Kick-off: crop survey drone

Farm contractors and agronomists want to map crop health themselves, early in the morning and with one person on site. We will build them an electric four-rotor survey drone with a sensor box that comes off. Plan on 120 a year. It is a premium product: flying time and easy service count for more than the last saving.

What it must do
- Carry a 0.5 kg sensor box: four band cameras, a lidar, and a colour camera that takes any C-mount lens.
- Take off at 4.4 kg, hover on 430 W and stay up for 42 minutes.
- Have full thrust of twice its take-off weight, to hold its line in wind of force 6.
- Keep its data link over 15 km, and fly by centimetre-grade satellite positioning.
- Stand rain and spray to IP54, and wait on the ground in still air at 30 °C.

Size
- Ready to fly: at most 1.2 m wide over the turning propellers, and 550 mm high.
- Packed for a car: at most 500 x 700 mm on the floor, at the same height.
- Standing on stubble, the lowest lens stays at least 75 mm off the ground.

Handling
- One person packs it, changes batteries and changes the sensor box without tools.
- Someone on the ground can stop the motors whatever the flight software does.
- Customers keep their six-cell, 22.2 V chargers.

How we work
We are a small machining and assembly shop that also prints plastics. There is money for simple, cheap tools only, and none for injection moulds. We neither stock nor cut carbon sheet.

Please bring me a layout with its mass, flying time and weak spots stated openly.

---

**Watt-hours and blade length**

I start with energy. 430 W for 42 minutes is 301 Wh. The chargers fix six cells in series, so I take two packs of six 8 Ah pouch cells in parallel: 22.2 V x 16 Ah = 355 Wh, with 15 % left in reserve. One double pack would save a case and a manager, but if it dropped out the drone would fall. With two, the controller can limit the other pack's current and land.

The longest practical blade saves the most power. With motors 594 mm apart, 18-inch propellers leave 137 mm between discs and sweep 1,051 mm. 20-inch ones would still fit the width limit, at 1,102 mm. But hover torque grows with diameter. My estimate for hover is 471 W at about 3,500 rpm, so 471/4 x 0.85 / 367 rad/s = 0.27 N m per motor. At 20 inches that becomes 0.30 N m, the whole continuous rating of the 4014 motor, with nothing left for wind. 15-inch blades would need about 20 % more power. So 18 x 8 it is.

I design for 24 N per rotor. Torque rises with thrust to about 0.52 N m, against 0.6 N m peak. The drive is direct, and the 24 N pulls axially on 694 bearings with a static rating of about 350 N. Stator and magnet ring are bought; we turn base and bell ourselves, and the bell's six spokes act as a fan.

The blades fold on 4 mm shoulder screws. At full thrust each 13.5 g blade pulls about 0.0135 x 0.095 x 510² = 330 N. The shoulder is therefore let 3.1 mm into a 7075 hub plate and held again by the cap above, so that the M3 thread below isn't bent.

**Arms that pack small and lock without play**

Swinging the arms flat along the body fails. The front and rear hinges are 367 mm apart lengthwise, and each arm with its pod reaches 251 mm, so they run into each other. Folded straight down they end 89 mm above the floor, between body and ground. With the blades laid back along the tubes, the drone covers about 473 x 600 mm.

At full thrust a hinge sees 24 N x 220 mm = 5.3 N m. A spring catch would be quick, but it needs clearance, and 220 mm of arm magnifies that. I put the pin 9.5 mm below the arm's axis, so that thrust presses the upper faces together with about 5.3 / 0.0246 = 215 N. A union nut then clamps the joint: four turns off, 18 mm back in all, and the arm drops. An O-ring keeps the nut from shaking loose.

The arm tube is bought carbon, 25 x 23 mm. At its pin holes thrust gives about 12 MPa, or 60 with a notch factor of 5, against 300 and more for such tube, so stiffness sets the size.

**A body that mustn't twist**

Each arm brings 24 N x 233 mm = 5.6 N m to its root block. I use two 2 mm plates with 34 mm between them. Their middles lie 36 mm apart, so the moment becomes 155 N in each plate. A single 4 mm plate of the same weight would be some 240 times softer in bending. Two side webs and four cross webs, bonded into slots, close the plates to a box.

Cutting carbon sheet ourselves is out. Aluminium plate of the same thickness weighs about twice as much, and I am short of mass. Phenolic laminate is light and routes cleanly. But it is soft. I estimate body modes between 51 and 70 Hz, while the rotors hover at about 58 Hz. This is my weakest choice. Before a drone flies, it needs plates and webs bought ready-cut in carbon, and then a vibration test up to full thrust. I take carbon as five times as stiff for a tenth more weight, which would lift the modes some 2.2 times, to between 112 and 154 Hz. That clears the rotors' 81 Hz at full thrust, but each arm feels two blades a turn, 116 a second in hover and 162 at full thrust, right across those modes. The response has to be worked out, and the webs stiffened if it is too strong.

The legs splay 22° to a track of 432 mm. With their 41 mm feet they take 432 + 41 = 473 mm of the 500 mm packed width. If the whole 50 N lands on one leg, its 20 x 18 mm carbon tube sees about 23 MPa at the pin holes, before the shock of a hard landing, which has to be worked out. Bolts through both plates take the leg's moment. Rubber feet with air cells cap the skids.

**Cameras that hang softly and come off by hand**

The sensor box hangs from a carrier between eight silicone balls of 0.7 N/mm. With 5.6 N/mm in all under 0.7 kg of box and carrier it bounces at 14 Hz, well below the rotors' 58 Hz. Stiff mounting would be simpler, but it would pass that shake to the lenses.

The box has a round neck that slides over a seat; two opposed spring pins snap into it. The pins have play in their holes, so a foam pad pushes the box down onto them, and also seals the docking plug. That plug floats in rubber and carries no load. Four ramped bars guide the box in, and a screw in a groove lets it on one way only.

The packs slide in from the tail on dovetails, either side of a printed spine. One sprung turn-button presses both home.

**Leads, rain and stopping**

Supply and signal leads run inside each arm to a controller in the pod, through 9 mm bores lined with nylon bushes. A fold draws 17 mm of loom out of the body; the loops there hold 35 mm. The power board lies in a lidded, drained tray, and the arms' leads climb over a sill and leave downward, so water drips off outside.

Each arm has a 25 A fuse of its own on the power board. Without it, only the packs' two 60 A fuses would stand behind a chafed lead, which could start a fire. 25 A lets the arm's 20 A peak pass, and is as much as its 16 AWG silicone lead should carry.

The radio's two aerials hang under the tail, clear of plates and packs. Its milled cover is also its heat sink. I expect about 75 °C at 30 °C outside, against the radio's 85 °C. Metal that hot burns fingers, so the cover carries a hot-surface sign on top. A guard would hold the heat in, and the 10 °C in hand is only an estimate. So the burn risk stays open until a larger, finned cover runs cooler. The satellite antenna stands on a mast above everything else.

For stopping, a latching button at the tail gives each arm's gate drivers their enable voltage, through a resistor per arm. Open button or broken wire means stop. It sits 89 mm outside the propeller discs.

**Making 120 a year**

Most metal fittings are turned or milled from 6061. Battery cases, board tray and battery bay are laser-sintered nylon, which allows dovetails and ribs without tools. Two pieces earn a tool: the foot, 480 a year, in a two-plate rubber mould, and the sensor box's shell, sawn from an extruded section. As modelled, plates and webs are routed from the laminate; for drones that fly, they must be bought ready-cut in carbon. Tubes, blades, motor and flight controllers, cameras, radar and radio are bought.

Motors, pods, arms, legs, packs and sensor box are built on the bench. The lower plate takes the board, computer, arms and carrier; then come the webs, the harness and the upper plate with its battery bay, and last the legs, mast, packs and propellers. A propeller comes off whole with two screws, reached through its cap.

**Against the brief**

The model below still lacks carbon plates and webs, a kill receiver, sealed motor controller sockets and a cooler radio cover; these, the excess mass and the open points below hold up its release.

- Width 1,051 mm (limit 1,200), height 543 mm (550), packed 473 x 600 mm (500 x 700), lens 135 mm off the ground (at least 75): met.
- 0.5 kg sensor box: met. At full thrust it loads its two 8 mm pins with 0.5 x 9.81 x 1.94 = 9.5 N, about 0.1 MPa in shear.
- Any C-mount lens: missed for the longest. The mount takes them, but one that reaches more than 81 mm below its seat misses the 75 mm off the ground. Standing 50 mm lower, the drone would allow only 31 mm; higher, it has just 7 mm left under the 550 mm. I must ask you for the longest lens, then lengthen the legs and shorten the mast to suit.
- 22.2 V chargers: the voltage fits; to be tested, since each pack balances its own cells and has no balance plug.
- Packing, battery and sensor change without tools: met, with four turns per arm nut, 11 N on the turn-button and 4 N on each spring pin.
- Take-off mass: missed. The pieces add up to 5.06 kg, without leads and glue. 0.66 kg and whatever these, carbon and kill receiver add must come off, first from the arms' fittings; the rest has to be found. Hover then takes about 471 x (4.4 / 5.06)^1.5 = 382 W, 42 minutes 267 Wh, and thrust is 2.2 times the weight.
- Hover power: missed, at an estimated 471 W. Leads and glue will worsen this and the next two figures.
- Flying time: missed. 38 minutes use 298 Wh, 84 % of the packs; 42 would eat into the reserve.
- Full thrust: narrowly missed, 96 N / 49.6 N = 1.94 times the weight.
- Wind, 15 km link, positioning, IP54, the radio at 30 °C and the body's vibration: to be tested. First, the motor controllers' sockets must be sealed against rain through the pods' windows, and the heat in computer, sensor box and board tray worked out for still air at 30 °C.
- Stopping the motors: with the drone on the ground, by its button, to be tested; in flight missed, since the radio's kill command goes through the flight controller. A separate kill receiver must break the enable voltage, also so that nobody reaches between turning propellers; what it does without signal has to be worked out.
- Cost: not costed.

One more weak spot remains. There is no contactor: pulling the two battery plugs is the only full isolation. That saves mass, and belongs in the handbook, but it isn't settled: the battery managers need an off switch, unless a risk assessment shows that the plugs suffice.

design.py (build123d, millimetres) builds the pieces and their assembly, and ends with product, the parts list, where each made piece names the folder of its shop programs. Its other words: bodies: what moves as one, the first standing still; joins: how the copies of a body hold; joints: a tree, each at 0 in the pose drawn; stops: copies that meet at the end of a range; springs: their two ends; cables: drawn only; order: each copy with the way it comes from, and how far; show: about six seconds of the product at work; yearly: how many are made in a year; spec: the ratings, loads, sizes and flows of such a product; drives: what moves each axis; tools: tool points with their payload; balances: it walks, flies, swims or balances; tolerances: datums, sizes and fits that matter, by piece. Part 1 of 5:

FILE: design.py
"""A four-rotor crop survey drone with folding arms and a quick-release multispectral box."""

import functools
import math

from build123d import *


# ---------------------------------------------------------------- layout
ARM_Z = 350  # arm axes above the floor
MOTOR_XY = 297  # 840 across the diagonal
ARM_ANGLE = 31  # from the x axis
ARM_LENGTH = 233  # root block's face to the motor axis
CORNERS = [(-1, -1), (1, -1), (1, 1), (-1, 1)]  # the nose is toward -y
ROTOR_HEADINGS = [-33, 33, 0, 0]
ROTOR_WAYS = [-1, 1, -1, 1]  # 1 is anticlockwise from above
SIDES = (-1, 1)
X, Y, Z = Vector(1, 0, 0), Vector(0, 1, 0), Vector(0, 0, 1)
CLEAR = {2: 2.4, 2.5: 2.9, 3: 3.4, 4: 4.5}  # clearance holes
PITCH = {2: 0.4, 2.5: 0.45, 3: 0.5, 4: 0.7}
GLUE_GAP = 0.1  # on the diameter of every tube socket
PIN_SCREW, PIN_HOLE = 2.5, 2.6  # the short screws that pin the bonded tubes
DOWEL, PIN_PRESS, PIN_PLAY = (2.5, 6), 0.02, 0.03  # a pin is tight in one piece and slips into the other
LEAD_IN = 0.5


def polar(radius, angle):
    return radius * math.cos(math.radians(angle)), radius * math.sin(math.radians(angle))


def four(x, y):
    return [(sx * x, sy * y) for sx, sy in CORNERS]


def flipped(points, sx=-1, sy=1):
    return [(sx * p[0], sy * p[1], *p[2:]) for p in points]


def both_sides(half):
    """A closed outline from its right half."""
    return half + flipped(half)[::-1]


ROOT_X, ROOT_Y = (MOTOR_XY - v for v in polar(ARM_LENGTH, ARM_ANGLE))


def by_root(along, across):
    """A place on the plates, from the face of the root block in the +x, +y corner."""
    a, b = polar(along, ARM_ANGLE), polar(across, ARM_ANGLE + 90)
    return round(ROOT_X + a[0] + b[0], 2), round(ROOT_Y + a[1] + b[1], 2)


# ---------------------------------------------------------------- motor and propeller; heights from the arm axis
POD_TOP = 16.5
SHAFT_D, SHAFT_PLAY, SHAFT_ENDS = 4, 0.01, (13, 61.5)  # g6: it slides through the inner rings
BELL_BORE = SHAFT_D - SHAFT_PLAY - PIN_PRESS  # pressed onto the shaft
BEARING_D, BEARING_W, BEARING_Z = 11, 4, (15, 42.5)  # 694ZZ
BEARING_SPACER = (6, BEARING_Z[1] - BEARING_Z[0] - BEARING_W)  # between the inner rings
SPACER_MATCH = 0.02  # on its length and on both seats' shoulders, so that it doesn't prop the inner rings apart
CLIP_D, CLIP_T = 3.2, 0.6  # DIN 6799
SHIM_T = 0.5
STATOR_D, STATOR_BORE, STATOR_Z, STATOR_H, SLOTS, POLES = 40, 15, 27, 14, 18, 24  # 4014
TOOTH_W, END_TURN = 1.8, 4
MAGNET_RING_D, MAGNET_RING_Z = 46, (26, 42)
BACK_IRON = 1.4  # the steel behind the magnets
MOTOR_SCREWS = [polar(12.5, a) for a in range(0, 360, 90)]  # four M3 on a 25 circle
BASE_PILOT_D, BASE_FLANGE_TOP, BASE_TOP = 13, 20.5, BEARING_Z[1] + BEARING_W
BASE_OUT_LOW = [(BASE_PILOT_D / 2 - 0.03, BEARING_Z[0]), (BASE_PILOT_D / 2 - 0.03, POD_TOP), (16, POD_TOP)]
BASE_OUT_HIGH = [(16, BASE_FLANGE_TOP), (8.3, BASE_FLANGE_TOP), (8.3, STATOR_Z), (STATOR_BORE / 2 - 0.02, STATOR_Z), (STATOR_BORE / 2 - 0.02, BASE_TOP - 0.4), (7.1, BASE_TOP)]
BASE_BORE, SEAT_BORE = 9.5, BEARING_D - 0.015  # N7 for the outer rings
BASE_IN_HIGH = [(BEARING_D / 2 + 0.3, BASE_TOP), (SEAT_BORE / 2, BASE_TOP - 0.3), (SEAT_BORE / 2, BEARING_Z[1]), (BASE_BORE / 2, BEARING_Z[1])]
BASE_IN_LOW = [(BASE_BORE / 2, BEARING_Z[0] + BEARING_W), (SEAT_BORE / 2, BEARING_Z[0] + BEARING_W), (SEAT_BORE / 2, BEARING_Z[0] + 0.3), (BEARING_D / 2 + 0.3, BEARING_Z[0])]
BELL_R, BELL_WALL, BELL_FOOT, BELL_ROOF, BELL_TOP, BELL_NECK_R = 29.5, 0.8, 21, BASE_TOP + SHIM_T, 58, 11
MAGNET_SEAT_R, MAGNET_SEAT_FOOT = MAGNET_RING_D / 2 + 0.03, MAGNET_RING_Z[0] - 0.5  # a sleeve that takes the ring over its whole height
BELL_HOLLOW = (MAGNET_SEAT_R + BELL_WALL, BELL_R - BELL_WALL - 0.05)  # between that sleeve and the skirt
BELL_OUT = [(BELL_R, BELL_FOOT), (BELL_R, 45), (BELL_R - 1, 46), (26.5, 46), (BELL_NECK_R, 51), (BELL_NECK_R, 56.5), (9.5, BELL_TOP)]
BELL_IN = [(BELL_R - BELL_WALL, BELL_FOOT), (BELL_R - BELL_WALL, MAGNET_SEAT_FOOT), (MAGNET_SEAT_R + 0.3, MAGNET_SEAT_FOOT), (MAGNET_SEAT_R, MAGNET_SEAT_FOOT + 0.3),
           (MAGNET_SEAT_R, MAGNET_RING_Z[1]), (21, MAGNET_RING_Z[1]), (20, 45.5), (16, BELL_ROOF), (BELL_BORE / 2, BELL_ROOF)]
CLIP_GROOVES = [(z, z + CLIP_T + 0.1) for z in (BEARING_Z[0] - CLIP_T - 0.1, BELL_TOP)]  # under the lower bearing, and over the bell
BELL_SEAM = (42.5, 0.7, 0.3)  # height, width, depth
SPOKES, SPOKE_W, BELL_WINDOW_R, BELL_WINDOW_FOOT = 6, 4.5, (11.5, 26.9), MAGNET_RING_Z[1] - 0.3
HUB_SCREWS = [(0, s * 6) for s in SIDES]  # propeller seat: two M3, 12 apart, round a 4 pilot
HUB_D, HUB_TOP, PIVOT_R, HUB_POST_R, HUB_POST_D = 48, 61, 17, 15, 10
WASHER_T, EYE_D, EYE_H = 0.8, 13, 8
PIVOT_D, PIVOT_SHOULDER, PIVOT_THREAD, PIVOT_SEAT = 4, 16, 5, HUB_TOP - 3.1  # the shoulder is let into the plate, so no pull bends the thread
HUB_BOSS, CLIP_ROOM = (8, 5), (7.4, 1)  # under the plate
DRAG_RING, DRAG_GAP = (4, 2), 1.6  # the posts set the gap in which this O-ring is squeezed 20 % onto the blade
BLADE_Z = HUB_TOP + WASHER_T + EYE_H / 2
CAP_Z, CAP_T = HUB_TOP + WASHER_T + EYE_H + DRAG_GAP, 4
CAP_BORE, CAP_HOLE, CAP_RECESS = 7.5, 3.2, (18, 2.5)
HUB_POSTS, HUB_POST_HOLLOW, HUB_POST_THREAD = [(0, s * HUB_POST_R) for s in SIDES], 5, 5.5  # a screw from below draws each post onto the plate
PIVOT_HEAD_GAP = 0.2  # the pivots only carry the blades: their heads stay clear of the cap at any shoulder length
BLADE_EDGE = 0.3  # land on the leading and trailing edges
BLADE_ROWS = [  # distance from the pivot, chord, thickness, pitch angle, share of the chord ahead of the pivot line: 18 x 8 inch
    (3.5, 9, 4.4, 0, 0.5), (10, 10, 4.3, 4, 0.5), (17, 14, 4, 14, 0.47), (25, 24, 3.6, 24, 0.43), (34, 36, 3.2, 29, 0.39), (45, 44, 2.9, 29, 0.36),
    (58, 44, 2.6, 25, 0.36), (73, 42, 2.4, 21, 0.37), (90, 38, 2.2, 18, 0.38), (108, 34, 2, 15.5, 0.39), (126, 30, 1.8, 13.5, 0.4), (144, 25.5, 1.7, 12, 0.41),
    (162, 21, 1.5, 10.5, 0.42), (178, 16.5, 1.4, 9.5, 0.43), (192, 12, 1.3, 9, 0.43), (203, 8, 1.1, 8.5, 0.42), (211.5, 4, 1, 8, 0.4)]

# ---------------------------------------------------------------- pod and lamp; x from the motor axis, the arm comes from -x
POD_R, POD_WALL, POD_FOOT, POD_DECK, POD_FLAT = 31, 1, -14, 3, 27.5
POD_OUT = [(POD_R - 0.2, POD_FOOT), (POD_R, POD_FOOT + 0.2), (POD_R, POD_TOP - 1), (POD_R - 1, POD_TOP)]
POD_CABLE_HOLE = 9.5
PHASE_SOCKETS, SUPPLY_SOCKET, SIGNAL_SOCKET, SOCKET_TOP = (21, (-30, 0, 30)), (-9, 3), -14, 8.1  # on the motor controller
WINDOW_ANGLES, WINDOW_Z = (0, 54, -54, 108, -108), 1.5
POD_WINDOW, LINER_WINDOW = (20, 15, 4.5), (16.5, 11, 3.4)  # width, height, corner
POD_PORT_D, POD_PORTS = 4, [(Vector(*polar(1, s * 137)), WINDOW_Z + z) for s in SIDES for z in (-9.5, 9.5)]  # beside the saddle
SADDLE_HOLES, SADDLE_HOLE = [(-30.5, z) for z in (-6.5, 0, 6.5)], (2.5, 14.5)  # its diameter, and its floor from the middle
DECK_VENTS, DECK_VENT_D = [polar(22.3, a) for a in range(0, 360, 30)], 9.5
TIE_R = 14.5  # the two long screws through lamp holder and liner; either pair of holes serves
TIE_HOLES = four(*polar(TIE_R, ARM_ANGLE))
LINER_FOOT, LINER_FLOOR, LINER_TOP, LINER_R, LINER_CUT, DRAIN_D = -19, 1, 10.5, POD_R - POD_WALL - 0.1, 26, 2.5
LINER_OUT = [(30.2, LINER_FOOT), (30.75, LINER_FOOT + 0.5), (30.75, POD_FOOT), (LINER_R, POD_FOOT), (LINER_R, LINER_TOP - 0.3), (LINER_R - 0.3, LINER_TOP)]
LEAD_HOLE = 6
LAMP_LEAD_HOLE, LAMP_LEAD_D = 5, 1.5  # a grommet keeps the rain in the pod out of the lamp
LINER_IN = [(LINER_R - 0.8, LINER_TOP), (LINER_R - 0.8, LINER_FOOT + LINER_FLOOR), (LAMP_LEAD_HOLE / 2, LINER_FOOT + LINER_FLOOR)]
PAD_T, ESC_Z = 0.5, LINER_FOOT + LINER_FLOOR + 0.5
TIE_SPACER = (5, POD_TOP - POD_DECK - LINER_FOOT - LINER_FLOOR)  # between floor and deck
TIE_SEAT, LUG_END, LAMP_TOP, LAMP_FOOT, LAMP_BORE, LAMP_BOARD_Z, LAMP_BOARD_D, LENS_T = -23.5, -34, -39, -58, 23, -46, 22, 2
LAMP_OUT = [(12.6, LAMP_TOP), (13, LAMP_TOP - 0.4), (13, LAMP_FOOT + 1), (12, LAMP_FOOT)]
LAMP_IN = [(9.5, LAMP_FOOT), (9.5, LAMP_FOOT + 1), (LAMP_BORE / 2, LAMP_FOOT + 1), (LAMP_BORE / 2, LAMP_TOP)]
BOARD_T, LEAD_PAD_HOLE = 1.6, 3.2

# ---------------------------------------------------------------- arm; x from the root block's face
ARM_TUBE, SOCKET_R, CABLE_BORE = (25, 23), 15.1, 9
TUBE_R = (ARM_TUBE[0] + GLUE_GAP) / 2
SOCKET_FACE, SOCKET_NOSE_R, SOCKET_FLOOR, SOCKET_MOUTH, SADDLE_FACE = -29.5, 13, -41.5, -62, -33.5  # from the motor axis; the nose sits in a spot face on the pod
SOCKET_PINS = [(s * Z, -52) for s in SIDES] + [(s * Y, x) for s in SIDES for x in (-47, -57)]
GLUE_PORT_D, GLUE_PORTS = 2, [(Vector(0, s * polar(1, 25)[0], polar(1, 25)[1]), -52) for s in SIDES]  # the glue is injected here
SOCKET_OUT = [(SOCKET_NOSE_R - 0.4, SOCKET_FACE), (SOCKET_NOSE_R, SOCKET_FACE - 0.4), (SOCKET_NOSE_R, -39.5), (SOCKET_R - 0.8, -39.5), (SOCKET_R, -40.3),
              (SOCKET_R, SOCKET_MOUTH + 0.6), (SOCKET_R - 0.6, SOCKET_MOUTH)]
SOCKET_IN = [(TUBE_R + 0.5, SOCKET_MOUTH), (TUBE_R, SOCKET_MOUTH + 0.5), (TUBE_R, SOCKET_FLOOR), (11.5, SOCKET_FLOOR), (11.5, -35), (CABLE_BORE / 2, -35)]
SOCKET_SCREWS = [(s * 6.5, z) for s in SIDES for z in (-4, 7)]  # y, z: above and below the axis, where a key reaches them through the far window
SOCKET_DOWELS = [(0, s * 10) for s in SIDES]  # they stand the motor upright
CROSS = (Z, Y, -Z, -Y)
BLOCK, BLOCK_WALL, BLOCK_SCREW, BLOCK_HOLE_D = (11, 48, 34), 2.5, (-7, 19.5), 3.6
STUB_PILOT_D, STUB_FLANGE, STUB_DOWEL = 12, 1.5, (0, 11.5)
STUB_SCREWS, STUB_THREAD = [(s * y, z) for s in SIDES for y, z in ((7.5, 8), (10.5, -1.5))], 8.5
LOCK_D, LOCK_PITCH, LOCK_END, LOCK_TRAVEL = 32, 1.5, 11, 18  # M32 x 1.5 on the stub
HINGE_X, HINGE_Z, HINGE_R, HINGE_PIN, TONGUE_W = 13, -9.5, 15.1, (4, 16), 8  # stub and leaf both stay inside the sleeve's thread crests
KNUCKLE_R, KNUCKLE_TOP, KNUCKLE_ROOM, EAR_ROOM = 4.7, 4.3, 5, 5.9
DRAG_CORD = (3, 20)  # squeezed 20 % onto the tongue, it keeps a folded arm from swinging
DRAG_CORD_AT = tuple(v + w for v, w in zip((HINGE_X, HINGE_Z), polar(KNUCKLE_R + 0.3 * DRAG_CORD[0], 20)))
O_RING, O_RING_GROOVE = (29, 1.5), (29.6, 2.35)  # squeezed 17 %, it keeps the sleeve from shaking loose
STUB_OUT_BACK = [(STUB_PILOT_D / 2 - 0.4, -2.5), (STUB_PILOT_D / 2 - 0.03, -2.1), (STUB_PILOT_D / 2 - 0.03, 0), (17, 0)]
STUB_OUT_FRONT = [(17, STUB_FLANGE), (LOCK_D / 2, STUB_FLANGE), (LOCK_D / 2, LOCK_END - 0.9), (HINGE_R, LOCK_END), (HINGE_R, HINGE_X + KNUCKLE_R)]
LEAF_R, LEAF_CONE, LEAF_FLOOR, LEAF_MOUTH = 13.75, 20, 21, 47.5
SLEEVE_R, SLEEVE_FACE, SLEEVE_THREAD, SLEEVE_LIP, SLEEVE_END = 17.2, STUB_FLANGE + 0.5, (5, 13), 23, 40
LEAF_PINS = SLEEVE_LIP + LOCK_TRAVEL + 2.35  # their heads stop the sleeve
SLEEVE_HOLES = [(2, 25.5), (4, 33)]  # diameter and place, four of each round the skirt: drains, and holes for a pin spanner
LEAF_OUT = [(HINGE_R, HINGE_X - KNUCKLE_R), (HINGE_R, LEAF_CONE), (LEAF_R, LEAF_CONE + HINGE_R - LEAF_R), (LEAF_R, LEAF_MOUTH - 0.3), (LEAF_R - 0.3, LEAF_MOUTH)]
LEAF_IN = [(TUBE_R + 0.3, LEAF_MOUTH), (TUBE_R, LEAF_MOUTH - 0.3), (TUBE_R, LEAF_FLOOR), (CABLE_BORE / 2, LEAF_FLOOR)]
SLEEVE_OUT = [(SLEEVE_R - 0.3, SLEEVE_FACE), (SLEEVE_R, SLEEVE_FACE + 0.3), (SLEEVE_R, LEAF_CONE - 1.1), (16.1, LEAF_CONE), (16.1, SLEEVE_END)]
SLEEVE_IN_BACK = [(15.3, SLEEVE_END), (15.3, SLEEVE_LIP), (LEAF_R + 0.1, SLEEVE_LIP)]
SLEEVE_IN_FRONT = [(LEAF_R + 0.1, LEAF_OUT[2][1] - 0.1), (HINGE_R + 0.1, LEAF_CONE - 0.1), (HINGE_R + 0.1, SLEEVE_THREAD[1]), (LOCK_D / 2, SLEEVE_THREAD[1]), (LOCK_D / 2, SLEEVE_THREAD[0]),
                   (LOCK_D / 2 + 0.05, SLEEVE_THREAD[0]), (LOCK_D / 2 + 0.05, SLEEVE_FACE + 0.3), (LOCK_D / 2 + 0.35, SLEEVE_FACE)]
ARM_TUBE_LENGTH = ARM_LENGTH + SOCKET_FLOOR - LEAF_FLOOR
ARM_TUBE_PINS = [(way, LEAF_PINS - LEAF_FLOOR) for way in (X, Y, -X, -Y)] + [(Vector(-way.Z, way.Y), ARM_LENGTH + x - LEAF_FLOOR) for way, x in SOCKET_PINS]

# ---------------------------------------------------------------- centre frame
PLATE_T, PLATE_GAP = 2, BLOCK[2]
LOWER_Z, UPPER_Z = ARM_Z - PLATE_GAP / 2 - PLATE_T, ARM_Z + PLATE_GAP / 2
DECK_Z = UPPER_Z + PLATE_T
POST_D, POST_THREAD, END_POST, SIDE_POST = 6, 9, (72, 177), (72.5, 40)
WEB_X, WEB_END, WEB_TAB, WEB_TABS, WEB_PITCH = 77.5, 183, 12, (-168, -122, -62, 0, 62, 122, 168), 26  # the side webs make the plates one beam
MID_WEB_Y, END_WEB_Y, CROSS_WEB_TABS = 80, WEB_END - PLATE_T / 2, (-58, -20, 20, 58)  # four cross webs close it to a box from root block to root block
CROSS_WEBS = (-END_WEB_Y, -MID_WEB_Y, MID_WEB_Y, END_WEB_Y)
TRUSS_BAR, TRUSS_PAD, TRUSS_X = 7, 11, 70  # diagonals carry the box's twist across the plates' windows
FRONT_BAY, MID_BAY, REAR_BAY = (-175, -90), (-73, 73), (87, 175)
SPACER_D, SPACER_H = 6, 10
PLATE_END, NOSE_Y = 186, -203
PLATE_QUARTER = [(82, 80, 20), (114, 110, 6), (114, 134, 10), (*by_root(-1.5, -24), 3), (*by_root(-1.5, 24), 3), (62, PLATE_END, 8)]
EAR_WINDOW = [(83, 129, 3), (105, 129, 3), (83, 168, 3)]
PDB_SIZE, PDB_Y, PDB_HOLES, PDB_LIFT = (100, 70), -133.5, four(33, 30), 4
PDB_PACK_X, PDB_PACK_Y, PDB_MOTOR, PDB_ARM_SIGNAL = (3.6, 12.4), -28, (45, 13), 35.5  # from the board's middle: the pads of a pack's minus and plus, and the arms' sockets
PDB_PORTS = {"computer": (-42, -27), "computer data": (42, -27), "controller": (22, 27), "controller data": (-22, 27), "radio": (0, 27),
             "radar": (-10, 27), "button": (10, 27), "payload": (-43, 27), "payload data": (43, 27)}
ARM_FUSE, ARM_FUSES = (10, 3.1, 3.1), four(25, 13)  # beside the arms' sockets
TRAY_WALL, TRAY_H, TRAY_DRAINS = 1, 38, four(47, 31)
TRAY_X, TRAY_Y = (size / 2 + 0.5 + TRAY_WALL for size in PDB_SIZE)
TRAY_WING, TRAY_SKIRT, TRAY_SILL, TRAY_CORNER = 68, 20, 26, 4  # the arms' leads climb over the sill and leave downward under the skirt, so water drips off them outside
TRAY_PORT_Z, TRAY_FRONT_PORTS = 30, [PDB_PORTS[name][0] for name in ("computer", "computer data")]
TRAY_REAR_PORTS = [PDB_PORTS[name][0] for name in ("controller", "controller data", "radio", "radar", "button")]
LID_LAP, LID_PLAY, LID_SCREWS, LID_ENTRY = 4.5, 0.3, four(TRAY_X + 1.5, TRAY_Y - 3), (32, 11)  # a main socket passes the entry
AERIAL_AT, AERIAL_THREAD, AERIAL_LENGTH = (45, 173), (6, 0.75), 108  # under the tail, clear of plates and packs
RADAR_Y, RADAR_SCREW_X, SWITCH_AT = 157, 20, (0, 171)

# ---------------------------------------------------------------- landing gear; z along the leg
SKID_X, FOOT_R, LEG_Y, LEG_SPLAY, LEG_LENGTH = 216.2, 20.5, 122, 22, 305
LEG_TUBE, SKID_HALF, LEG_FITTING_R = (20, 18), 168, 12.6
LEG_BORE_R = (LEG_TUBE[0] + GLUE_GAP) / 2
KNEE_X, KNEE_Z = SKID_X - polar(LEG_LENGTH, LEG_SPLAY)[1], FOOT_R + polar(LEG_LENGTH, LEG_SPLAY)[0]
BRACKET_T, BRACKET_TOP, BRACKET_SCREWS, BRACKET_EYE, KNEE_HOLE = 6, LOWER_Z - KNEE_Z, (-12, 6), (-11.5, -6.5), 4.1
LEG_DOWELS = (-6, 0)  # they locate the leg block on the lower plate
EAR_R, EAR_BLEND, FORK_W, FORK_FLOOR, FORK_SEAT, FORK_MOUTH = 8, 6.5, 14, -9, -12, -33
FORK_OUT = [(LEG_FITTING_R, EAR_R), (LEG_FITTING_R, FORK_MOUTH + 0.5), (LEG_FITTING_R - 0.5, FORK_MOUTH)]
FORK_IN = [(LEG_BORE_R + 0.5, FORK_MOUTH), (LEG_BORE_R, FORK_MOUTH + 0.5), (LEG_BORE_R, FORK_SEAT), (6, FORK_SEAT)]
FORK_PINS = [(-Y, -19), (X, -27), (-X, -27)]
TEE_RING_R, TEE_W, TEE_NECK, TEE_SEAT, TEE_MOUTH = 15.1, 16, 13, 32, 54
TEE_OUT = [(LEG_FITTING_R, TEE_NECK), (LEG_FITTING_R, TEE_MOUTH - 0.5), (LEG_FITTING_R - 0.5, TEE_MOUTH)]
TEE_IN = [(LEG_BORE_R + 0.5, TEE_MOUTH), (LEG_BORE_R, TEE_MOUTH - 0.5), (LEG_BORE_R, TEE_SEAT), (7, TEE_SEAT)]
TEE_PINS = [(-Y, 45), (X, 39), (-X, 39)]
LEG_TUBE_LENGTH = LEG_LENGTH + FORK_SEAT - TEE_SEAT
LEG_TUBE_PINS = [(way, z - TEE_SEAT) for way, z in TEE_PINS] + [(way, LEG_LENGTH + z - TEE_SEAT) for way, z in FORK_PINS]
SKID_TUBE_PINS = [(Y, SKID_HALF + s * LEG_Y) for s in SIDES]
FOOT_BORE = ARM_TUBE[0] - 0.6  # stretched over the skid
FOOT_LENGTH, FOOT_END, FOOT_SCREW_SEAT, PLUG_LENGTH = 32, 3.5, 1.8, 13

# ---------------------------------------------------------------- batteries and what stands over them; z from the upper plate
PACK_X, PACK_Y, PACK_Z, PACK_SEAM, PACK_WALL, PACK_R = (4.5, 71), (-76, 79), (2, 44), 23, 1.2, 8
CELL, CELL_AT, CELLS = (57, 122, 6.1), (36, 12), 6  # 8 Ah pouch cells, every other one turned over
CELL_FRONT, CELL_FOOT = CELL_AT[1] - CELL[1] / 2, (sum(PACK_Z) - CELLS * CELL[2]) / 2
TERRACE, TAB, TAB_X, TAB_SLOT = (45, 4, 0.6), (12.8, 9.5, 0.4), 13, (13, 1)  # a cell's sealed edge and its two tabs
TAB_BOARD, TAB_BOARD_Y, TAB_PAD = (-27, 30.5, 37), CELL_FRONT - 7, (25.5, 4.4)  # its ends and height; the pads of the stack's two leads
TAB_ROWS = [(k - (CELLS - 1) / 2) * CELL[2] for k in range(CELLS)]
CELL_STOP, PARTITION_Y = 2, CELL_FRONT - 12  # two ribs stop the stack by its shoulders; a wall keeps the manager off the tabs
MANAGER, MANAGER_X, END_PAD = (22, 7, 36), 18.5, (16, 34, 54)  # the pad's width, height and x
RAIL_Z, RAIL_NECK, RAIL_HEAD, RAIL_DEPTH, SPINE_W = 14, 5, 9, 2.9, 8
RAIL_PLAY, RAIL_LEAD, RAIL_FLARE, RAIL_END = 0.35, 8, 2.2, PACK_Y[1] - 4  # nose and mouth are tapered; a lug behind the rail lets a pack in one way only
OUTLET, OUTLET_AT, LEAD_D, LEAD_OFF = (11, 9.6), (55, 31), 4, 4.5  # the pack's two 12 AWG leads leave through a boot, and lie this far off its face
BOOT_WAY = [(-12, 6), (-6, 4.7), (0, 0.75), (6, -3.2), (12, -LEAD_OFF)]  # their way through it, in plan
LED, LED_AT, DISPLAY, DISPLAY_AT = 3.4, (47, 13), (30, 2.5, 13), (27, 6)
BULKHEAD_Y, BAY_PAD_Y, ROOF_Z, ROOF_T, BOSS_TOP = PACK_Y[0] - 3, PACK_Y[0] - 7, 45, 3, 53
SPINE_SCREWS, SPINE_END = (-66, 0, 66), PACK_Y[1] - 1
KEEPER, KEEPER_GRIP, KEEPER_Z = (24, 8, 4.5), (16, 11.5), 36  # upright, it lies within the spine and frees both packs
KEEPER_BORE, KEEPER_POCKET, KEEPER_RIB = 4.4, 6.3, (9.5, 2.5, 2)  # it rocks onto both packs, and lies between two ribs on each
KEEPER_HEAD = SPINE_END + PIVOT_SHOULDER - PACK_Y[1]
KEEPER_LIFT, KEEPER_COIL = KEEPER_HEAD - KEEPER_GRIP[1], (0.6, 6, 7, 18)  # wire, outside diameter, active coils, free length: 8 N, and 11 N lifted
STRAP, STRAP_X, STRAP_SCREWS, STRAP_POCKET, STRAP_THREAD = (10, 6, 47), 35, (14, 41), 4.5, 7.5
RADIO_SIZE, RADIO_Z, RADIO_WALL, RADIO_BEVEL, RADIO_STEP = (47, 25, 37), 30, 1.2, 4, 4.5
RADIO_BODY, RADIO_PAD, RADIO_PAD_Z, RADIO_GAP = (29.6, 18, 26), (28, 8, 2), 8.5, 1.5  # two pads, squeezed 25 %, hand the radio's heat to its cover
RADIO_FACE = RADIO_WALL + RADIO_GAP - RADIO_SIZE[1]
RADIO_SIGN = (16, 14, 0.2)  # on top of the cover
RADIO_LEADS, RADIO_LEAD_Y = ((0, 6.5, 10), (-12, 5, 12), (12, 5, 12)), -9  # x, diameter and length of the sockets for the loom and the two aerials
RADIO_SCREWS = [(x, RADIO_Z - 2 + z) for x, z in four(18, 11.5)]
MAST_Y, MAST_TUBE, MAST_LENGTH = -30, (12, 10), 66
TOP_POSTS = four(28, 25) + [(s * 48, 0) for s in SIDES]
BUSH_H, TOP_DECK_T = 5, 3
TOP_DECK_Z = DECK_Z + BOSS_TOP + SPACER_H + BUSH_H
FC_SIZE, FC_Y, FC_PADS, FC_PAD_H = (28, 40, 13), -58, four(9, 14), 4  # ahead of the mast, so that a finger reaches the socket in its back
MAST_PLUG, MAST_PLUG_IN, MAST_PLUG_X = (7.3, 4.2, 7), 3, -8  # JST GH, 4 poles: it passes the mast's bore
COLLAR_FLANGE, COLLAR_H, COLLAR_GRUB_Z, MAST_HOLE = 3, 13, 8, MAST_TUBE[1]  # the grub screws clamp the tube, with the compass set to the nose, and the glue cures so
COLLAR_SCREWS = [(s * 11.6, 0) for s in SIDES]
COLLAR_OUT = [(14, 0), (14, COLLAR_FLANGE - 0.5), (13.5, COLLAR_FLANGE), (9.1, COLLAR_FLANGE), (9.1, COLLAR_H - 0.5), (8.6, COLLAR_H)]
ANTENNA_Z = TOP_DECK_Z + TOP_DECK_T + MAST_LENGTH
ANTENNA_R, ANTENNA_FLOOR, RING_Z, RING_H, RING_SCREW_Z, RECEIVER_Z, RECEIVER_X = 40, 2, 15, 3, 11, 6.5, 27
RING_SCREW_WAYS = [Vector(*polar(1, a)) for a in (52, 128, 232, 308)]
RING_WEB = RING_Z + RING_H - 0.8
RING_OUT_LOW = [(37.6, 8), (38.1, 8.5), (38.1, RING_Z), (ANTENNA_R, RING_Z)]
RING_OUT_HIGH = [(ANTENNA_R, RING_Z + RING_H), (38, RING_Z + RING_H), (38, RING_Z + RING_H + 2)]
RING_IN_HIGH = [(37, RING_Z + RING_H + 2), (37, RING_Z + RING_H), (LEAD_HOLE / 2, RING_Z + RING_H)]
RING_IN_LOW = [(LEAD_HOLE / 2, RING_WEB), (35.5, RING_WEB), (35.5, 8)]
DOME_H, DOME_SIDE, DOME_WALL = 19, 11, 1.4
SUN_Y, SUN_BODY, SUN_GUIDE_D, SUN_TOP = 24, (14, 5), 6, DOME_H - 2.5  # the sunlight sensor's diffuser lies flush behind the dome's crown, and sees the sky down to 12 degrees

# ---------------------------------------------------------------- nose: image computer and plug bridge
CASE, CASE_WALL, CASE_SCREWS, CASE_FEET = (62, 16, 50), 1.2, four(26.5, 20.5), 18
COMPUTER_SCREWS = [(s * 18.5, 0) for s in SIDES]
CASE_Z = LOWER_Z + PLATE_T + CASE[2] / 2
SINK_T, FIN_H, FIN_GAP, FIN_PITCH, FIN_GAPS, BAND_GAPS = 7.5, 6, 2, 3.2, 11, 13
SINK_GROOVE, SINK_NICK, SINK_BORE, CASE_GROOVE, CASE_LEAD, PORT = 2, 1, (5.2, 2), 1.5, (5, 11), (13, 6.5)
USB_TONGUE, USB_PLUG = (8.4, 2.6, 6), (12, 16, 7)  # USB-C
BRIDGE_Z, BRIDGE_T = DECK_Z + SPACER_H, 5
POWER_PLUG, PLUG_NOSE, PLUG_GRIP = (21, 10.4, 22), (10.5, 8, 19), 20  # XT90: the fixed half, and the pull half's nose and grip
POWER_PLUG_AT, PLUG_YAW, PLUG_TILT = (96, -108, 15), 48, 12  # from the upper plate; the pair points to the tail, away from the front propeller
PLUG_SCREWS, HOLDER_FEET, HOLDER_BOSS = (-7.5, -2), [(-6, 11), (6, 11)], (7, 9)
LEAD_CLIP = (80, PACK_Y[0] - LEAD_OFF, 27)  # from here to the plug the leads are too short to reach a propeller, however they are bent
PLUG_WALL, HOLDER_BASE, PRONG = 3, 4.5, (2.2, 5)


def by_plug(along, across):
    """A place on the upper plate, from the middle of the right main socket."""
    a, b = polar(along, PLUG_YAW), polar(across, PLUG_YAW + 90)
    return round(POWER_PLUG_AT[0] + a[0] + b[0], 2), round(POWER_PLUG_AT[1] + a[1] + b[1], 2)


# ---------------------------------------------------------------- payload; z from the middle of the sensor box
BOX_Z, BOX, BOX_CORNER, BOX_WALL, COVER_T = 199, (118, 59, 60), 5, 1.6, 2.5
BOX_TOP = BOX[2] / 2
BOX_SCREWS, RIB_X, TOP_RIB, FLOOR_RIB = four(54, 25.5), 22, 4.5, 3.6
VENT_SLOTS, VENT, VENT_PITCH = 6, (55, 2.5), 4.8
FILTER_SCREWS = four(17, 25) + four(29, 19) + [(0, s * 25) for s in SIDES]
CARD_Z, COVER_RECESS, LINK_HOLE = 10, 1.3, 8
SERVICE_PORTS, SERVICE_PORT_D, TOP_SLOTS, TOP_SLOT = [(-20, z) for z in (17, 2, -12)], 5, four(48.5, 21), (5, 1.6, 0.5)
COVER_SEAM, SEAM_W, PANEL, SEAM_END = 0.4, 1.3, (33, 22), 50  # the vent panel's seams; the level ones run on toward the corners
CAMERAS, LIDAR_AT, CAMERA_PLATE, CAMERA_HOLE = four(42, 16), (42, 0), (104, 52, 2.66), 10.2
CAMERA_HOLES, WINDOW_T = [(0, 0), LIDAR_AT] + CAMERAS, 1.5
CAMERA_PLATE_Z = FLOOR_RIB - BOX_TOP
NECK_SCREWS, MOUNT_SCREWS = four(RIB_X, 16.5), four(RIB_X, 10)
LINK_Y, LINK_Z, LINK_PLUG, LINK_SOCKET, LINK_FLOAT = -10, 37, (13, 7, 8), (14, 8, 6.5), 1.2  # the plug floats in its boot and takes no load
LINK_D, LINK_SLEEVE_D = 4, 6  # the image link drops into the carrier's eye from above; its sleeve, pushed in, keeps it there
DOCK_SEAL = (36, 3, 0.8)  # diameter, thickness and squeeze: it keeps water from the plug and holds the box down on its pins
SEAT_R, SEAT_FOOT, LATCH_Z, BEAM_Z, BEAM_T = 20, BOX_TOP + DOCK_SEAL[1] - DOCK_SEAL[2], 49, 63, 7
NECK_FLANGE, NECK_TOP, NECK_RIM, NECK_DRAIN = 2.5, BEAM_Z - 0.4, (24.3, 55), (5, 1.2)
NECK_OUT = [(31, BOX_TOP), (31, BOX_TOP + NECK_FLANGE), (21.5, BOX_TOP + NECK_FLANGE), (21.5, NECK_RIM[1]), NECK_RIM, (NECK_RIM[0], NECK_TOP)]
NECK_IN = [(23.6, NECK_TOP), (SEAT_R + 0.2, NECK_TOP - 8), (SEAT_R + 0.2, BOX_TOP)]  # its mouth passes outside the pins' tips
KEY_Z, KEY_FLOOR, KEY_W = 57.5, 18, 3.4  # a screw in the neck runs in a groove of the seat, so the box goes on one way only
LATCH_D, LATCH_TRAVEL, LATCH_FLAT, LATCH_SPRING, LATCH_PLATE, LATCH_SCREW_Z = 8, 3.5, 16, (1.5, 13), (13, 24, 1.52), 8.5
LATCH_GUIDE_D, LATCH_BORE, LATCH_BACK = 10, 7.4, LATCH_SPRING[0] + LATCH_TRAVEL  # the spring lies inside the pin, which is guided over 12.5
LATCH_HOLE, LATCH_HOLE_Z = LATCH_D + 0.8, LATCH_Z - 0.4  # all its play lies under the pin
LATCH_COIL = (0.5, 7, 5, 19)  # wire, outside diameter, active coils, free length
LATCH_OUT_BACK = [(LATCH_GUIDE_D / 2 - 0.3, LATCH_BACK), (LATCH_GUIDE_D / 2, LATCH_BACK + 0.3)]
LATCH_OUT_FRONT = [(LATCH_GUIDE_D / 2, LATCH_FLAT), (LATCH_D / 2, LATCH_FLAT), (LATCH_D / 2, 21.7), (1.75, 23)]
LENS_BORE, MOUNT_FLANGE, MOUNT_END, LENS_SCREW_Z = 20, 3, 12.5, -10.2
LENS_SHIM = 0.5  # picked on a collimator from a set of 0.1 to 1, in steps of 0.02, to set the flange distance
LENS_SEAT = MOUNT_END + LENS_SHIM
C_MOUNT, FLANGE_DISTANCE = (25.4, 0.794), 17.526  # C-mount: 1 inch, 32 threads, and from its seat to the sensor
MOUNT_OUT = [(28, 0), (28, -MOUNT_FLANGE), (21, -MOUNT_FLANGE), (21, 1 - MOUNT_END), (20, -MOUNT_END)]
MOUNT_IN = [(C_MOUNT[0] / 2, -MOUNT_END), (C_MOUNT[0] / 2, -8), (19.5, -8), (19.5, 0)]
BAR_X, BAR_POST_Y, BAR_POST_D, BAR, BAR_TOP, BAR_SCREW_Z, GUIDE_PAD = 42.5, 33.5, 9, (8, 4, 76), 38, 34.7, (13, 2.5, 29)
BAR_POST_FOOT, BAR_POST_THREAD = BOX_TOP + 1.5, 7.5
BAR_END_Z, BAR_RAMP, PAD_RAMP, RAMP_ANGLE = BAR_TOP - BAR[2] + 4, 2.5, 2, 30  # the ramps on bars and pads gather the box in
BAR_Y = BOX[1] / 2 + COVER_T + GUIDE_PAD[1] + 0.2
CORNER_Z, HANGER_Y, HANGER_D = (56, 71), 19, 7
DAMPER, DAMPER_HOLE, SPIGOT_D, HANGER_WASHER = (12, 8), 8, 5, (10, 2.7, 0.8)  # a ball either side of the carrier; the washer can't pass its hole
SPIGOT_LENGTH, SPIGOT_THREAD = BEAM_T + 2 * DAMPER[1], 8
HANGER_LENGTH = LOWER_Z - BOX_Z - BEAM_Z - BEAM_T - DAMPER[1]
RAIL_FRONT = -BAR_POST_Y - 3
RAIL_PLUG_X = (-51.5, -21, 51.5)

BOTTOM, TOP = (Align.CENTER, Align.CENTER, Align.MIN), (Align.CENTER, Align.CENTER, Align.MAX)


# ================================================================ features that many pieces share
def outline(points, plane=Plane.XY):
    """A sketch from corners (u, v) or (u, v, radius)."""
    if sum(a[0] * b[1] - b[0] * a[1] for a, b in zip(points, points[1:] + points[:1])) < 0:
        points = points[::-1]
    with BuildSketch(plane) as sketch:
        Polygon(*[p[:2] for p in points], align=None)
        for p in points:
            if len(p) > 2:
                fillet(sketch.vertices().sort_by_distance((p[0], p[1], 0))[0], p[2])
    return sketch.sketch


def turned(profile, axis=Axis.Z, mode=Mode.ADD):
    """Revolves a half section of (radius, place along the axis)."""
    revolve(outline(profile, Plane.XZ) if axis == Axis.Z else outline([(p[1], p[0], *p[2:]) for p in profile]), axis, mode=mode)


def rods(places, way, d, length, mode=Mode.ADD):
    with Locations(*[Location(Plane(Vector(p), z_dir=way)) for p in places]):
        Cylinder(d / 2, length, align=BOTTOM, mode=mode)


def holes(places, way, d, depth):
    rods(places, way, d, depth, Mode.SUBTRACT)


def blind_taps(places, way, d, depth):
    """Threads of that depth, in a tap hole that runs three pitches further."""
    holes(places, way, d, depth)
    holes(places, way, d - PITCH[d], depth + 3 * PITCH[d])


def block(xs, ys, zs, mode=Mode.ADD):
    with Locations((min(xs), min(ys), min(zs))):
        Box(abs(xs[1] - xs[0]), abs(ys[1] - ys[0]), abs(zs[1] - zs[0]), align=Align.MIN, mode=mode)


def either(half):
    return -half, half


def at_z(points, z):
    return [(x, y, z) for x, y in points]


def at_y(points, y):
    return [(x, y, z) for x, z in points]


def at_x(points, x):
    return [(x, y, z) for y, z in points]


def oblong(x0, x1, y0, y1, r):
    return [(x0, y0, r), (x1, y0, r), (x1, y1, r), (x0, y1, r)]


def across_y(y):
    """The x-z plane at y; what is extruded from it runs toward -y."""
    return Plane.XZ.offset(-y)


def cut_windows(size):
    for angle in WINDOW_ANGLES:
        wall = Plane((*polar(24, angle), WINDOW_Z), x_dir=(*polar(1, angle + 90), 0), z_dir=(*polar(1, angle), 0))
        extrude(outline(oblong(*either(size[0] / 2), *either(size[1] / 2), size[2]), wall), 10, mode=Mode.SUBTRACT)


def knuckle(way, y):
    """Side view of a hinge lug that reaches toward way: round about the pin, and flat on top and below."""
    with BuildSketch(across_y(y)) as side:
        with Locations((HINGE_X, HINGE_Z)):
            Circle(KNUCKLE_R)
            Polygon(*[(way * u, v) for u, v in ((-7, KNUCKLE_TOP), (-7, -KNUCKLE_ROOM), (-1.7, -KNUCKLE_ROOM), polar(KNUCKLE_R, -70), (0, KNUCKLE_TOP))][::way], align=None)
            with Locations((0, KNUCKLE_TOP)):
                Rectangle(20, 5, align=(Align.CENTER, Align.MIN), mode=Mode.SUBTRACT)
    return side.sketch


def tube(size, length, pins=()):
    with BuildPart() as part:
        outside, inside = size[0] / 2, size[1] / 2
        turned([(inside, 0), (outside - 0.3, 0), (outside, 0.3), (outside, length - 0.3), (outside - 0.3, length), (inside, length)])
        for way, z in pins:
            holes([(0, 0, z)], way, PIN_HOLE, size[0])
    return part.part


def pillar(d, length, bore=None):
    """A round post: bored through, or tapped M3 at both ends."""
    with BuildPart() as part:
        Cylinder(d / 2, length, align=BOTTOM)
        chamfer(part.edges().filter_by(GeomType.CIRCLE), 0.3)
        if bore:
            holes([(0, 0, 0)], Z, bore, length)
        else:
            blind_taps([(0, 0, 0)], Z, 3, POST_THREAD)
            blind_taps([(0, 0, length)], -Z, 3, POST_THREAD)
    return part.part


def ring(outside, inside, height):
    with BuildPart() as part:
        Cylinder(outside / 2, height, align=BOTTOM)
        if inside:
            holes([(0, 0, 0)], Z, inside, height)
    return part.part


def brick(size, corner=0.0):
    with BuildPart() as part:
        Box(*size, align=BOTTOM)
        if corner:
            fillet(part.edges().filter_by(Axis.Z), corner)
    return part.part


# ================================================================ motor
def make_motor_base():
    with BuildPart() as part:
        turned(BASE_OUT_LOW + BASE_OUT_HIGH + BASE_IN_HIGH + BASE_IN_LOW)
        holes(at_z(MOTOR_SCREWS, POD_TOP), Z, 3, BASE_FLANGE_TOP - POD_TOP)
        holes([(*polar(16, a), POD_TOP) for a in range(45, 360, 90)], Z, 13, BASE_FLANGE_TOP - POD_TOP)  # cooling air
    return part.part


def make_bell():
    with BuildPart() as part:
        turned(BELL_OUT + [(BELL_BORE / 2, BELL_TOP)] + BELL_IN[::-1])
        turned([(r, z) for r, z, _ in oblong(*BELL_HOLLOW, MAGNET_SEAT_FOOT, MAGNET_RING_Z[1], 0)], mode=Mode.SUBTRACT)
        z, width, depth = BELL_SEAM
        turned([(BELL_R - depth, z), (BELL_R, z), (BELL_R, z + width), (BELL_R - depth, z + width)], mode=Mode.SUBTRACT)
        with BuildSketch(Plane.XY.offset(BELL_WINDOW_FOOT)) as windows:  # the spokes between them are the cooling fan
            Circle(BELL_WINDOW_R[1])
            Circle(BELL_WINDOW_R[0], mode=Mode.SUBTRACT)
            with PolarLocations(BELL_R / 2, SPOKES, 30):
                Rectangle(BELL_R, SPOKE_W, mode=Mode.SUBTRACT)
            fillet(windows.vertices(), 2.5)
        extrude(amount=BELL_TOP, mode=Mode.SUBTRACT)
        holes(at_z(HUB_SCREWS, BELL_ROOF), Z, 3, BELL_TOP - BELL_ROOF)
    return part.part


def make_shaft():
    low, high = SHAFT_ENDS
    with BuildPart() as part:
        with Locations((0, 0, low)):
            Cylinder((SHAFT_D - SHAFT_PLAY) / 2, high - low, align=BOTTOM)
        chamfer(part.edges().filter_by(GeomType.CIRCLE), 0.3)
        for z0, z1 in CLIP_GROOVES:
            turned([(CLIP_D / 2, z0), (SHAFT_D, z0), (SHAFT_D, z1), (CLIP_D / 2, z1)], mode=Mode.SUBTRACT)
    return part.part


def make_stator_core():
    with BuildPart() as part:
        with BuildSketch(Plane.XY.offset(STATOR_Z)):
            with PolarLocations(14.5, SLOTS):
                Rectangle(10, TOOTH_W)
            with PolarLocations(19.6, SLOTS):
                Rectangle(1.6, 5.4)
            Circle(10.5)
            Circle(STATOR_D / 2, mode=Mode.INTERSECT)
            Circle(STATOR_BORE / 2, mode=Mode.SUBTRACT)
        extrude(amount=STATOR_H)
    return part.part

def make_winding():
    middle = STATOR_Z + STATOR_H / 2
    with BuildPart() as coil:
        for radius, width in ((12, 4), (18.3, 6.1)):
            with BuildSketch(Plane.YZ.offset(radius)):
                with Locations((0, middle)):
                    SlotOverall(STATOR_H + 2 * END_TURN, width, rotation=90)
        loft(ruled=True)
        block((0, STATOR_D), either(TOOTH_W / 2), (STATOR_Z, STATOR_Z + STATOR_H), Mode.SUBTRACT)
    with BuildPart() as part:
        turned([(10.5, STATOR_Z - 2), (13, STATOR_Z - 2), (13, STATOR_Z - 0.5), (10.5, STATOR_Z - 0.5)])  # the links between the coils
        with PolarLocations(0, SLOTS):
            add(coil.part)
    return part.part


def make_magnet_ring():
    with BuildPart() as part:
        with BuildSketch(Plane.XY.offset(MAGNET_RING_Z[0])):
            Circle(MAGNET_RING_D / 2)
            Circle(MAGNET_RING_D / 2 - BACK_IRON, mode=Mode.SUBTRACT)
            with PolarLocations(STATOR_D / 2 + 1.3, POLES):
                Rectangle(2, 4.4)
        extrude(amount=MAGNET_RING_Z[1] - MAGNET_RING_Z[0])
    return part.part


def make_bearing_outer():
    r, w = BEARING_D / 2, BEARING_W
    with BuildPart() as part:
        turned([(r, 0), (r, w), (r - 0.9, w), (r - 0.9, w - 0.3), (3.05, w - 0.3), (3.05, 0.3), (r - 0.9, 0.3), (r - 0.9, 0)])
    return part.part


def make_bearing_spacer():
    return pillar(*BEARING_SPACER, SHAFT_D + 0.1)


def make_e_clip():
    with BuildPart() as part:
        Cylinder(3.5, CLIP_T, align=BOTTOM)
        holes([(0, 0, 0)], Z, CLIP_D, CLIP_T)
        block((0, 4), either(1.35), (0, CLIP_T), Mode.SUBTRACT)
    return part.part


# ================================================================ propeller
def make_hub_plate():
    with BuildPart() as part:
        with BuildSketch(Plane.XY.offset(BELL_TOP)):
            Circle(HUB_D / 2)
            Circle(SHAFT_D / 2 + 0.01, mode=Mode.SUBTRACT)
            with PolarLocations(16.5, 4, 45):
                Circle(5.5, mode=Mode.SUBTRACT)
        extrude(amount=HUB_TOP - BELL_TOP)
        pivots = [(s * PIVOT_R, 0) for s in SIDES]
        rods(at_z(pivots, BELL_TOP), -Z, *HUB_BOSS)
        holes([(0, 0, BELL_TOP)], Z, *CLIP_ROOM)
        holes(at_z(HUB_SCREWS, HUB_TOP), -Z, CLEAR[3], 4)
        holes(at_z(HUB_POSTS, HUB_TOP), -Z, CLEAR[2.5], 4)
        holes(at_z(pivots, PIVOT_SEAT), Z, PIVOT_D, 4)
        holes(at_z(pivots, PIVOT_SEAT), -Z, 3, PIVOT_THREAD)
    return part.part


def make_hub_cap():
    pivots = [(s * PIVOT_R, 0) for s in SIDES]
    with BuildPart() as part:
        with BuildSketch(Plane.XY.offset(CAP_Z)) as plan:
            SlotOverall(HUB_D, 14)
            SlotCenterToCenter(2 * HUB_POST_R, HUB_POST_D + 2, rotation=90)
            Circle(14)
            fillet([v for v in plan.vertices() if abs(math.hypot(v.X, v.Y) - 14) < 0.01], 3.5)
        extrude(amount=CAP_T)
        rods(at_z(HUB_POSTS, HUB_TOP), Z, HUB_POST_D, CAP_Z - HUB_TOP)
        holes(at_z(HUB_POSTS, HUB_TOP), Z, CAP_BORE, HUB_POST_HOLLOW)
        blind_taps(at_z(HUB_POSTS, HUB_TOP + HUB_POST_HOLLOW), Z, 2.5, HUB_POST_THREAD)
        holes([(0, 0, CAP_Z)], Z, *CAP_RECESS)
        holes(at_z([(0, 0)] + HUB_SCREWS, CAP_Z), Z, CAP_HOLE, CAP_T)  # the key reaches the hub screws, so the propeller comes off whole
        holes(at_z(pivots, CAP_Z), Z, PIVOT_D + 0.02, CAP_T)
        holes(at_z(pivots, PIVOT_SEAT + PIVOT_SHOULDER - PIVOT_HEAD_GAP), Z, CAP_BORE, CAP_T)
    return part.part


def aerofoil(row, way):
    """Upper and lower points of a blade section, from the leading edge, which lies toward way in y."""
    x, chord, thick, angle, ahead = row
    width, rise = polar(chord, angle)
    camber = 0.04 * chord * min(angle / 7, 1)
    faces = []
    for side in (1, -1):
        faces.append([Vector(x, way * (ahead - f) * width,
                             (ahead - f) * rise + camber * 4 * f * (1 - f) + side * (BLADE_EDGE + (thick - BLADE_EDGE) * 2.6 * math.sqrt(f) * (1 - f)) / 2)
                      for f in (0, 0.07, 0.2, 0.4, 0.6, 0.8, 1)])
    return faces


def blade(way):
    sections = []
    for row in BLADE_ROWS:
        upper, lower = aerofoil(row, way)
        knots = [0, 0.1, 0.23, 0.42, 0.61, 0.8, 1]
        sections.append(Face(Wire([Edge.make_spline(upper, parameters=knots), Edge.make_line(upper[-1], lower[-1]),
                                   Edge.make_spline(lower, parameters=knots), Edge.make_line(lower[0], upper[0])])))
    with BuildPart() as part:
        loft(sections)
        turned([(0, -EYE_H / 2), (EYE_D / 2 - 0.2, -EYE_H / 2), (EYE_D / 2, 0), (EYE_D / 2 - 0.2, EYE_H / 2), (0, EYE_H / 2)])
        holes([(0, 0, -EYE_H / 2)], Z, PIVOT_D + 0.02, EYE_H)  # a metal bush, moulded in
    return part.part


def make_blade_ccw():
    return blade(1)


def make_blade_cw():
    return blade(-1)


def shoulder_screw(shoulder, length):
    r = PIVOT_D / 2 - 0.01
    with BuildPart() as part:
        turned([(0, 2), (3.2, 2), (3.5, 1.7), (3.5, 0), (r, 0), (r, -shoulder), (1.5, -shoulder), (1.5, -shoulder - length), (0, -shoulder - length)])
        with BuildSketch(Plane.XY.offset(2)):
            RegularPolygon(1.25, 6, major_radius=False)
        extrude(amount=-1.6, mode=Mode.SUBTRACT)
    return part.part


# ================================================================ pod and lamp
def make_pod():
    with BuildPart() as part:
        turned(POD_OUT + [(BASE_PILOT_D / 2, POD_TOP), (BASE_PILOT_D / 2, POD_FOOT)])
        with BuildSketch(Plane.XY.offset(POD_FOOT)) as room:
            Circle(POD_R - POD_WALL)
            with Locations((-POD_FLAT, 0)):  # a flat seat for the socket's screws
                Rectangle(10, 2 * POD_R, align=(Align.MAX, Align.CENTER), mode=Mode.SUBTRACT)
            fillet([v for v in room.vertices() if v.X < 0], 6.5)
        extrude(amount=POD_TOP - POD_DECK - POD_FOOT, mode=Mode.SUBTRACT)
        cut_windows(POD_WINDOW)
        for way, z in POD_PORTS:
            holes([way * POD_R + Z * z], -way, POD_PORT_D, 3)
        holes(at_z(DECK_VENTS, POD_TOP), -Z, DECK_VENT_D, POD_DECK)
        holes(at_z(MOTOR_SCREWS, POD_TOP), -Z, CLEAR[3], POD_DECK)
        holes(at_z(TIE_HOLES, POD_TOP), -Z, 3, POD_DECK)
        holes([(-POD_FLAT, 0, 0)], -X, POD_CABLE_HOLE, 5)
        holes([(SOCKET_FACE, 0, 0)], -X, 2 * SOCKET_NOSE_R + 0.1, 5)
        holes(at_x(SOCKET_SCREWS, -POD_FLAT), -X, CLEAR[3], 5)
        holes(at_x(SOCKET_DOWELS, -POD_FLAT), -X, DOWEL[0] + PIN_PLAY, 5)
    return part.part


def make_liner():
    """Closes the pod, and carries the motor controller's heat away."""
    with BuildPart() as part:
        turned(LINER_OUT + LINER_IN + [(LAMP_LEAD_HOLE / 2, LINER_FOOT)])
        block((-POD_R, -LINER_CUT), either(POD_R), (POD_FOOT, LINER_TOP), Mode.SUBTRACT)
        cut_windows(LINER_WINDOW)
        for angle in WINDOW_ANGLES:
            holes([(*polar(27, angle), POD_FOOT - 2.2)], Vector(*polar(1, angle)), DRAIN_D, 5)
        holes(at_z(TIE_HOLES, LINER_FOOT), Z, CLEAR[3], LINER_FLOOR)
    return part.part


def make_tie_spacer():
    return pillar(*TIE_SPACER, CLEAR[3])


def make_saddle():
    """A trim ring round the socket's nose; it carries no load."""
    with BuildPart() as part:
        extrude(outline(oblong(-17, 17, -14.5, 14.5, 10), Plane.YZ.offset(SADDLE_FACE)), 10)
        holes([(0, 0, -20)], Z, 2 * POD_R, 40)
        holes([(SADDLE_FACE, 0, 0)], X, 2 * SOCKET_NOSE_R + 0.4, 10)
        for s in SIDES:
            holes(at_y(SADDLE_HOLES, s * SADDLE_HOLE[1]), s * Y, SADDLE_HOLE[0], 3)
    return part.part


def make_motor_controller():
    with BuildPart() as part:
        Cylinder(20, 2.5, align=BOTTOM)  # the transistors' heat plate
        rods([(0, 0, 2.5)], Z, 50, BOARD_T)
        rods([(-7, s * 18, 7.9) for s in SIDES], X, 8, 14)  # capacitors
        block((6, 12), either(3), (4, 5.2))
        bullets = [polar(PHASE_SOCKETS[0], a) for a in PHASE_SOCKETS[1]] + [(SUPPLY_SOCKET[0], s * SUPPLY_SOCKET[1]) for s in SIDES]
        rods(at_z(bullets, 4), Z, 4.4, SOCKET_TOP - 4)  # 3.5 mm bullet plugs, which pass the arm's bushes one by one
        block((SIGNAL_SOCKET - 2, SIGNAL_SOCKET + 2), either(3), (4, SOCKET_TOP))
        holes(at_z(TIE_HOLES, 0), Z, TIE_SPACER[0] + 0.5, 5)
        holes([(0, 0, 0)], Z, LEAD_HOLE, 5)
    return part.part


def make_lamp_holder():
    with BuildPart() as part:
        turned([(11.4, LINER_FOOT), (22, LINER_FOOT), (22, LINER_FOOT - 2), (13, LINER_FOOT - 2), (13, -35), (12.2, -36), (12.2, LAMP_TOP), (LAMP_BORE / 2 - 0.2, LAMP_TOP),
                (LAMP_BORE / 2 - 0.2, LAMP_BOARD_Z), (9.5, LAMP_BOARD_Z), (9.5, LAMP_TOP + 1), (11.4, LUG_END + 1)])
        for s in SIDES:
            extrude(outline(oblong(s * 10.5, s * (TIE_R + 4.3), -4.3, 4.3, 1.5), Plane.XY.offset(LUG_END)), LINER_FOOT - LUG_END)
            block((s * (TIE_R - 0.8), s * (TIE_R + 1.8)), either(5), (LUG_END + 1.5, TIE_SEAT - 0.5), Mode.SUBTRACT)
        ties = [(s * TIE_R, 0, TIE_SEAT) for s in SIDES]
        holes(ties, -Z, 6, 16)
        holes(ties, Z, CLEAR[3], 6)
    return part.part


def make_lamp_barrel():
    with BuildPart() as part:
        turned(LAMP_OUT + LAMP_IN)
    return part.part


def make_lamp_lens():
    return ring(LAMP_BORE - 0.4, 0, LENS_T)


def make_lamp_board():
    with BuildPart() as part:
        Cylinder(LAMP_BOARD_D / 2, BOARD_T, align=BOTTOM)
    return part.part


# ================================================================ arm and its hinge
def make_pod_socket():
    with BuildPart() as part:
        turned(SOCKET_OUT + SOCKET_IN + [(CABLE_BORE / 2, SOCKET_FACE)], Axis.X)
        holes(at_x(SOCKET_SCREWS, SOCKET_FACE), -X, 3, 6)
        holes(at_x(SOCKET_DOWELS, SOCKET_FACE), -X, DOWEL[0] - PIN_PRESS, 6)
        for way, x in SOCKET_PINS:
            holes([(x, 0, 0)], way, PIN_SCREW, 20)
        for way, x in GLUE_PORTS:
            holes([(x, 0, 0)], way, GLUE_PORT_D, 20)
    return part.part


def make_arm_tube():
    return tube(ARM_TUBE, ARM_TUBE_LENGTH, ARM_TUBE_PINS)


def slot_mouth(half, tip):
    """Section of the lead-in at the mouth of a slot that opens toward -v."""
    return both_sides([(half + LEAD_IN, tip), (half, tip + LEAD_IN)])


def make_hinge_leaf():
    half = TONGUE_W / 2 + 0.05
    with BuildPart() as ears:
        extrude(knuckle(-1, 20), 40)
        block((HINGE_X, LEAF_MOUTH), either(20), either(20))
    with BuildPart() as part:
        turned(LEAF_OUT + LEAF_IN + [(CABLE_BORE / 2, HINGE_X - KNUCKLE_R)], Axis.X)
        add(ears.part, mode=Mode.INTERSECT)
        block((0, HINGE_X + KNUCKLE_ROOM), either(half), (-20, 0), Mode.SUBTRACT)  # its floor meets the flat under the tongue, and stops the fold
        extrude(outline([(x, y) for y, x in slot_mouth(half, HINGE_X - KNUCKLE_R)]), -20, mode=Mode.SUBTRACT)
        holes([(HINGE_X, -20, HINGE_Z)], Y, HINGE_PIN[0] + PIN_PLAY, 40)
        holes(at_y([DRAG_CORD_AT], -20), Y, DRAG_CORD[0], 40)
        for way in CROSS:
            holes([(LEAF_PINS, 0, 0)], way, PIN_SCREW, 20)
    return part.part
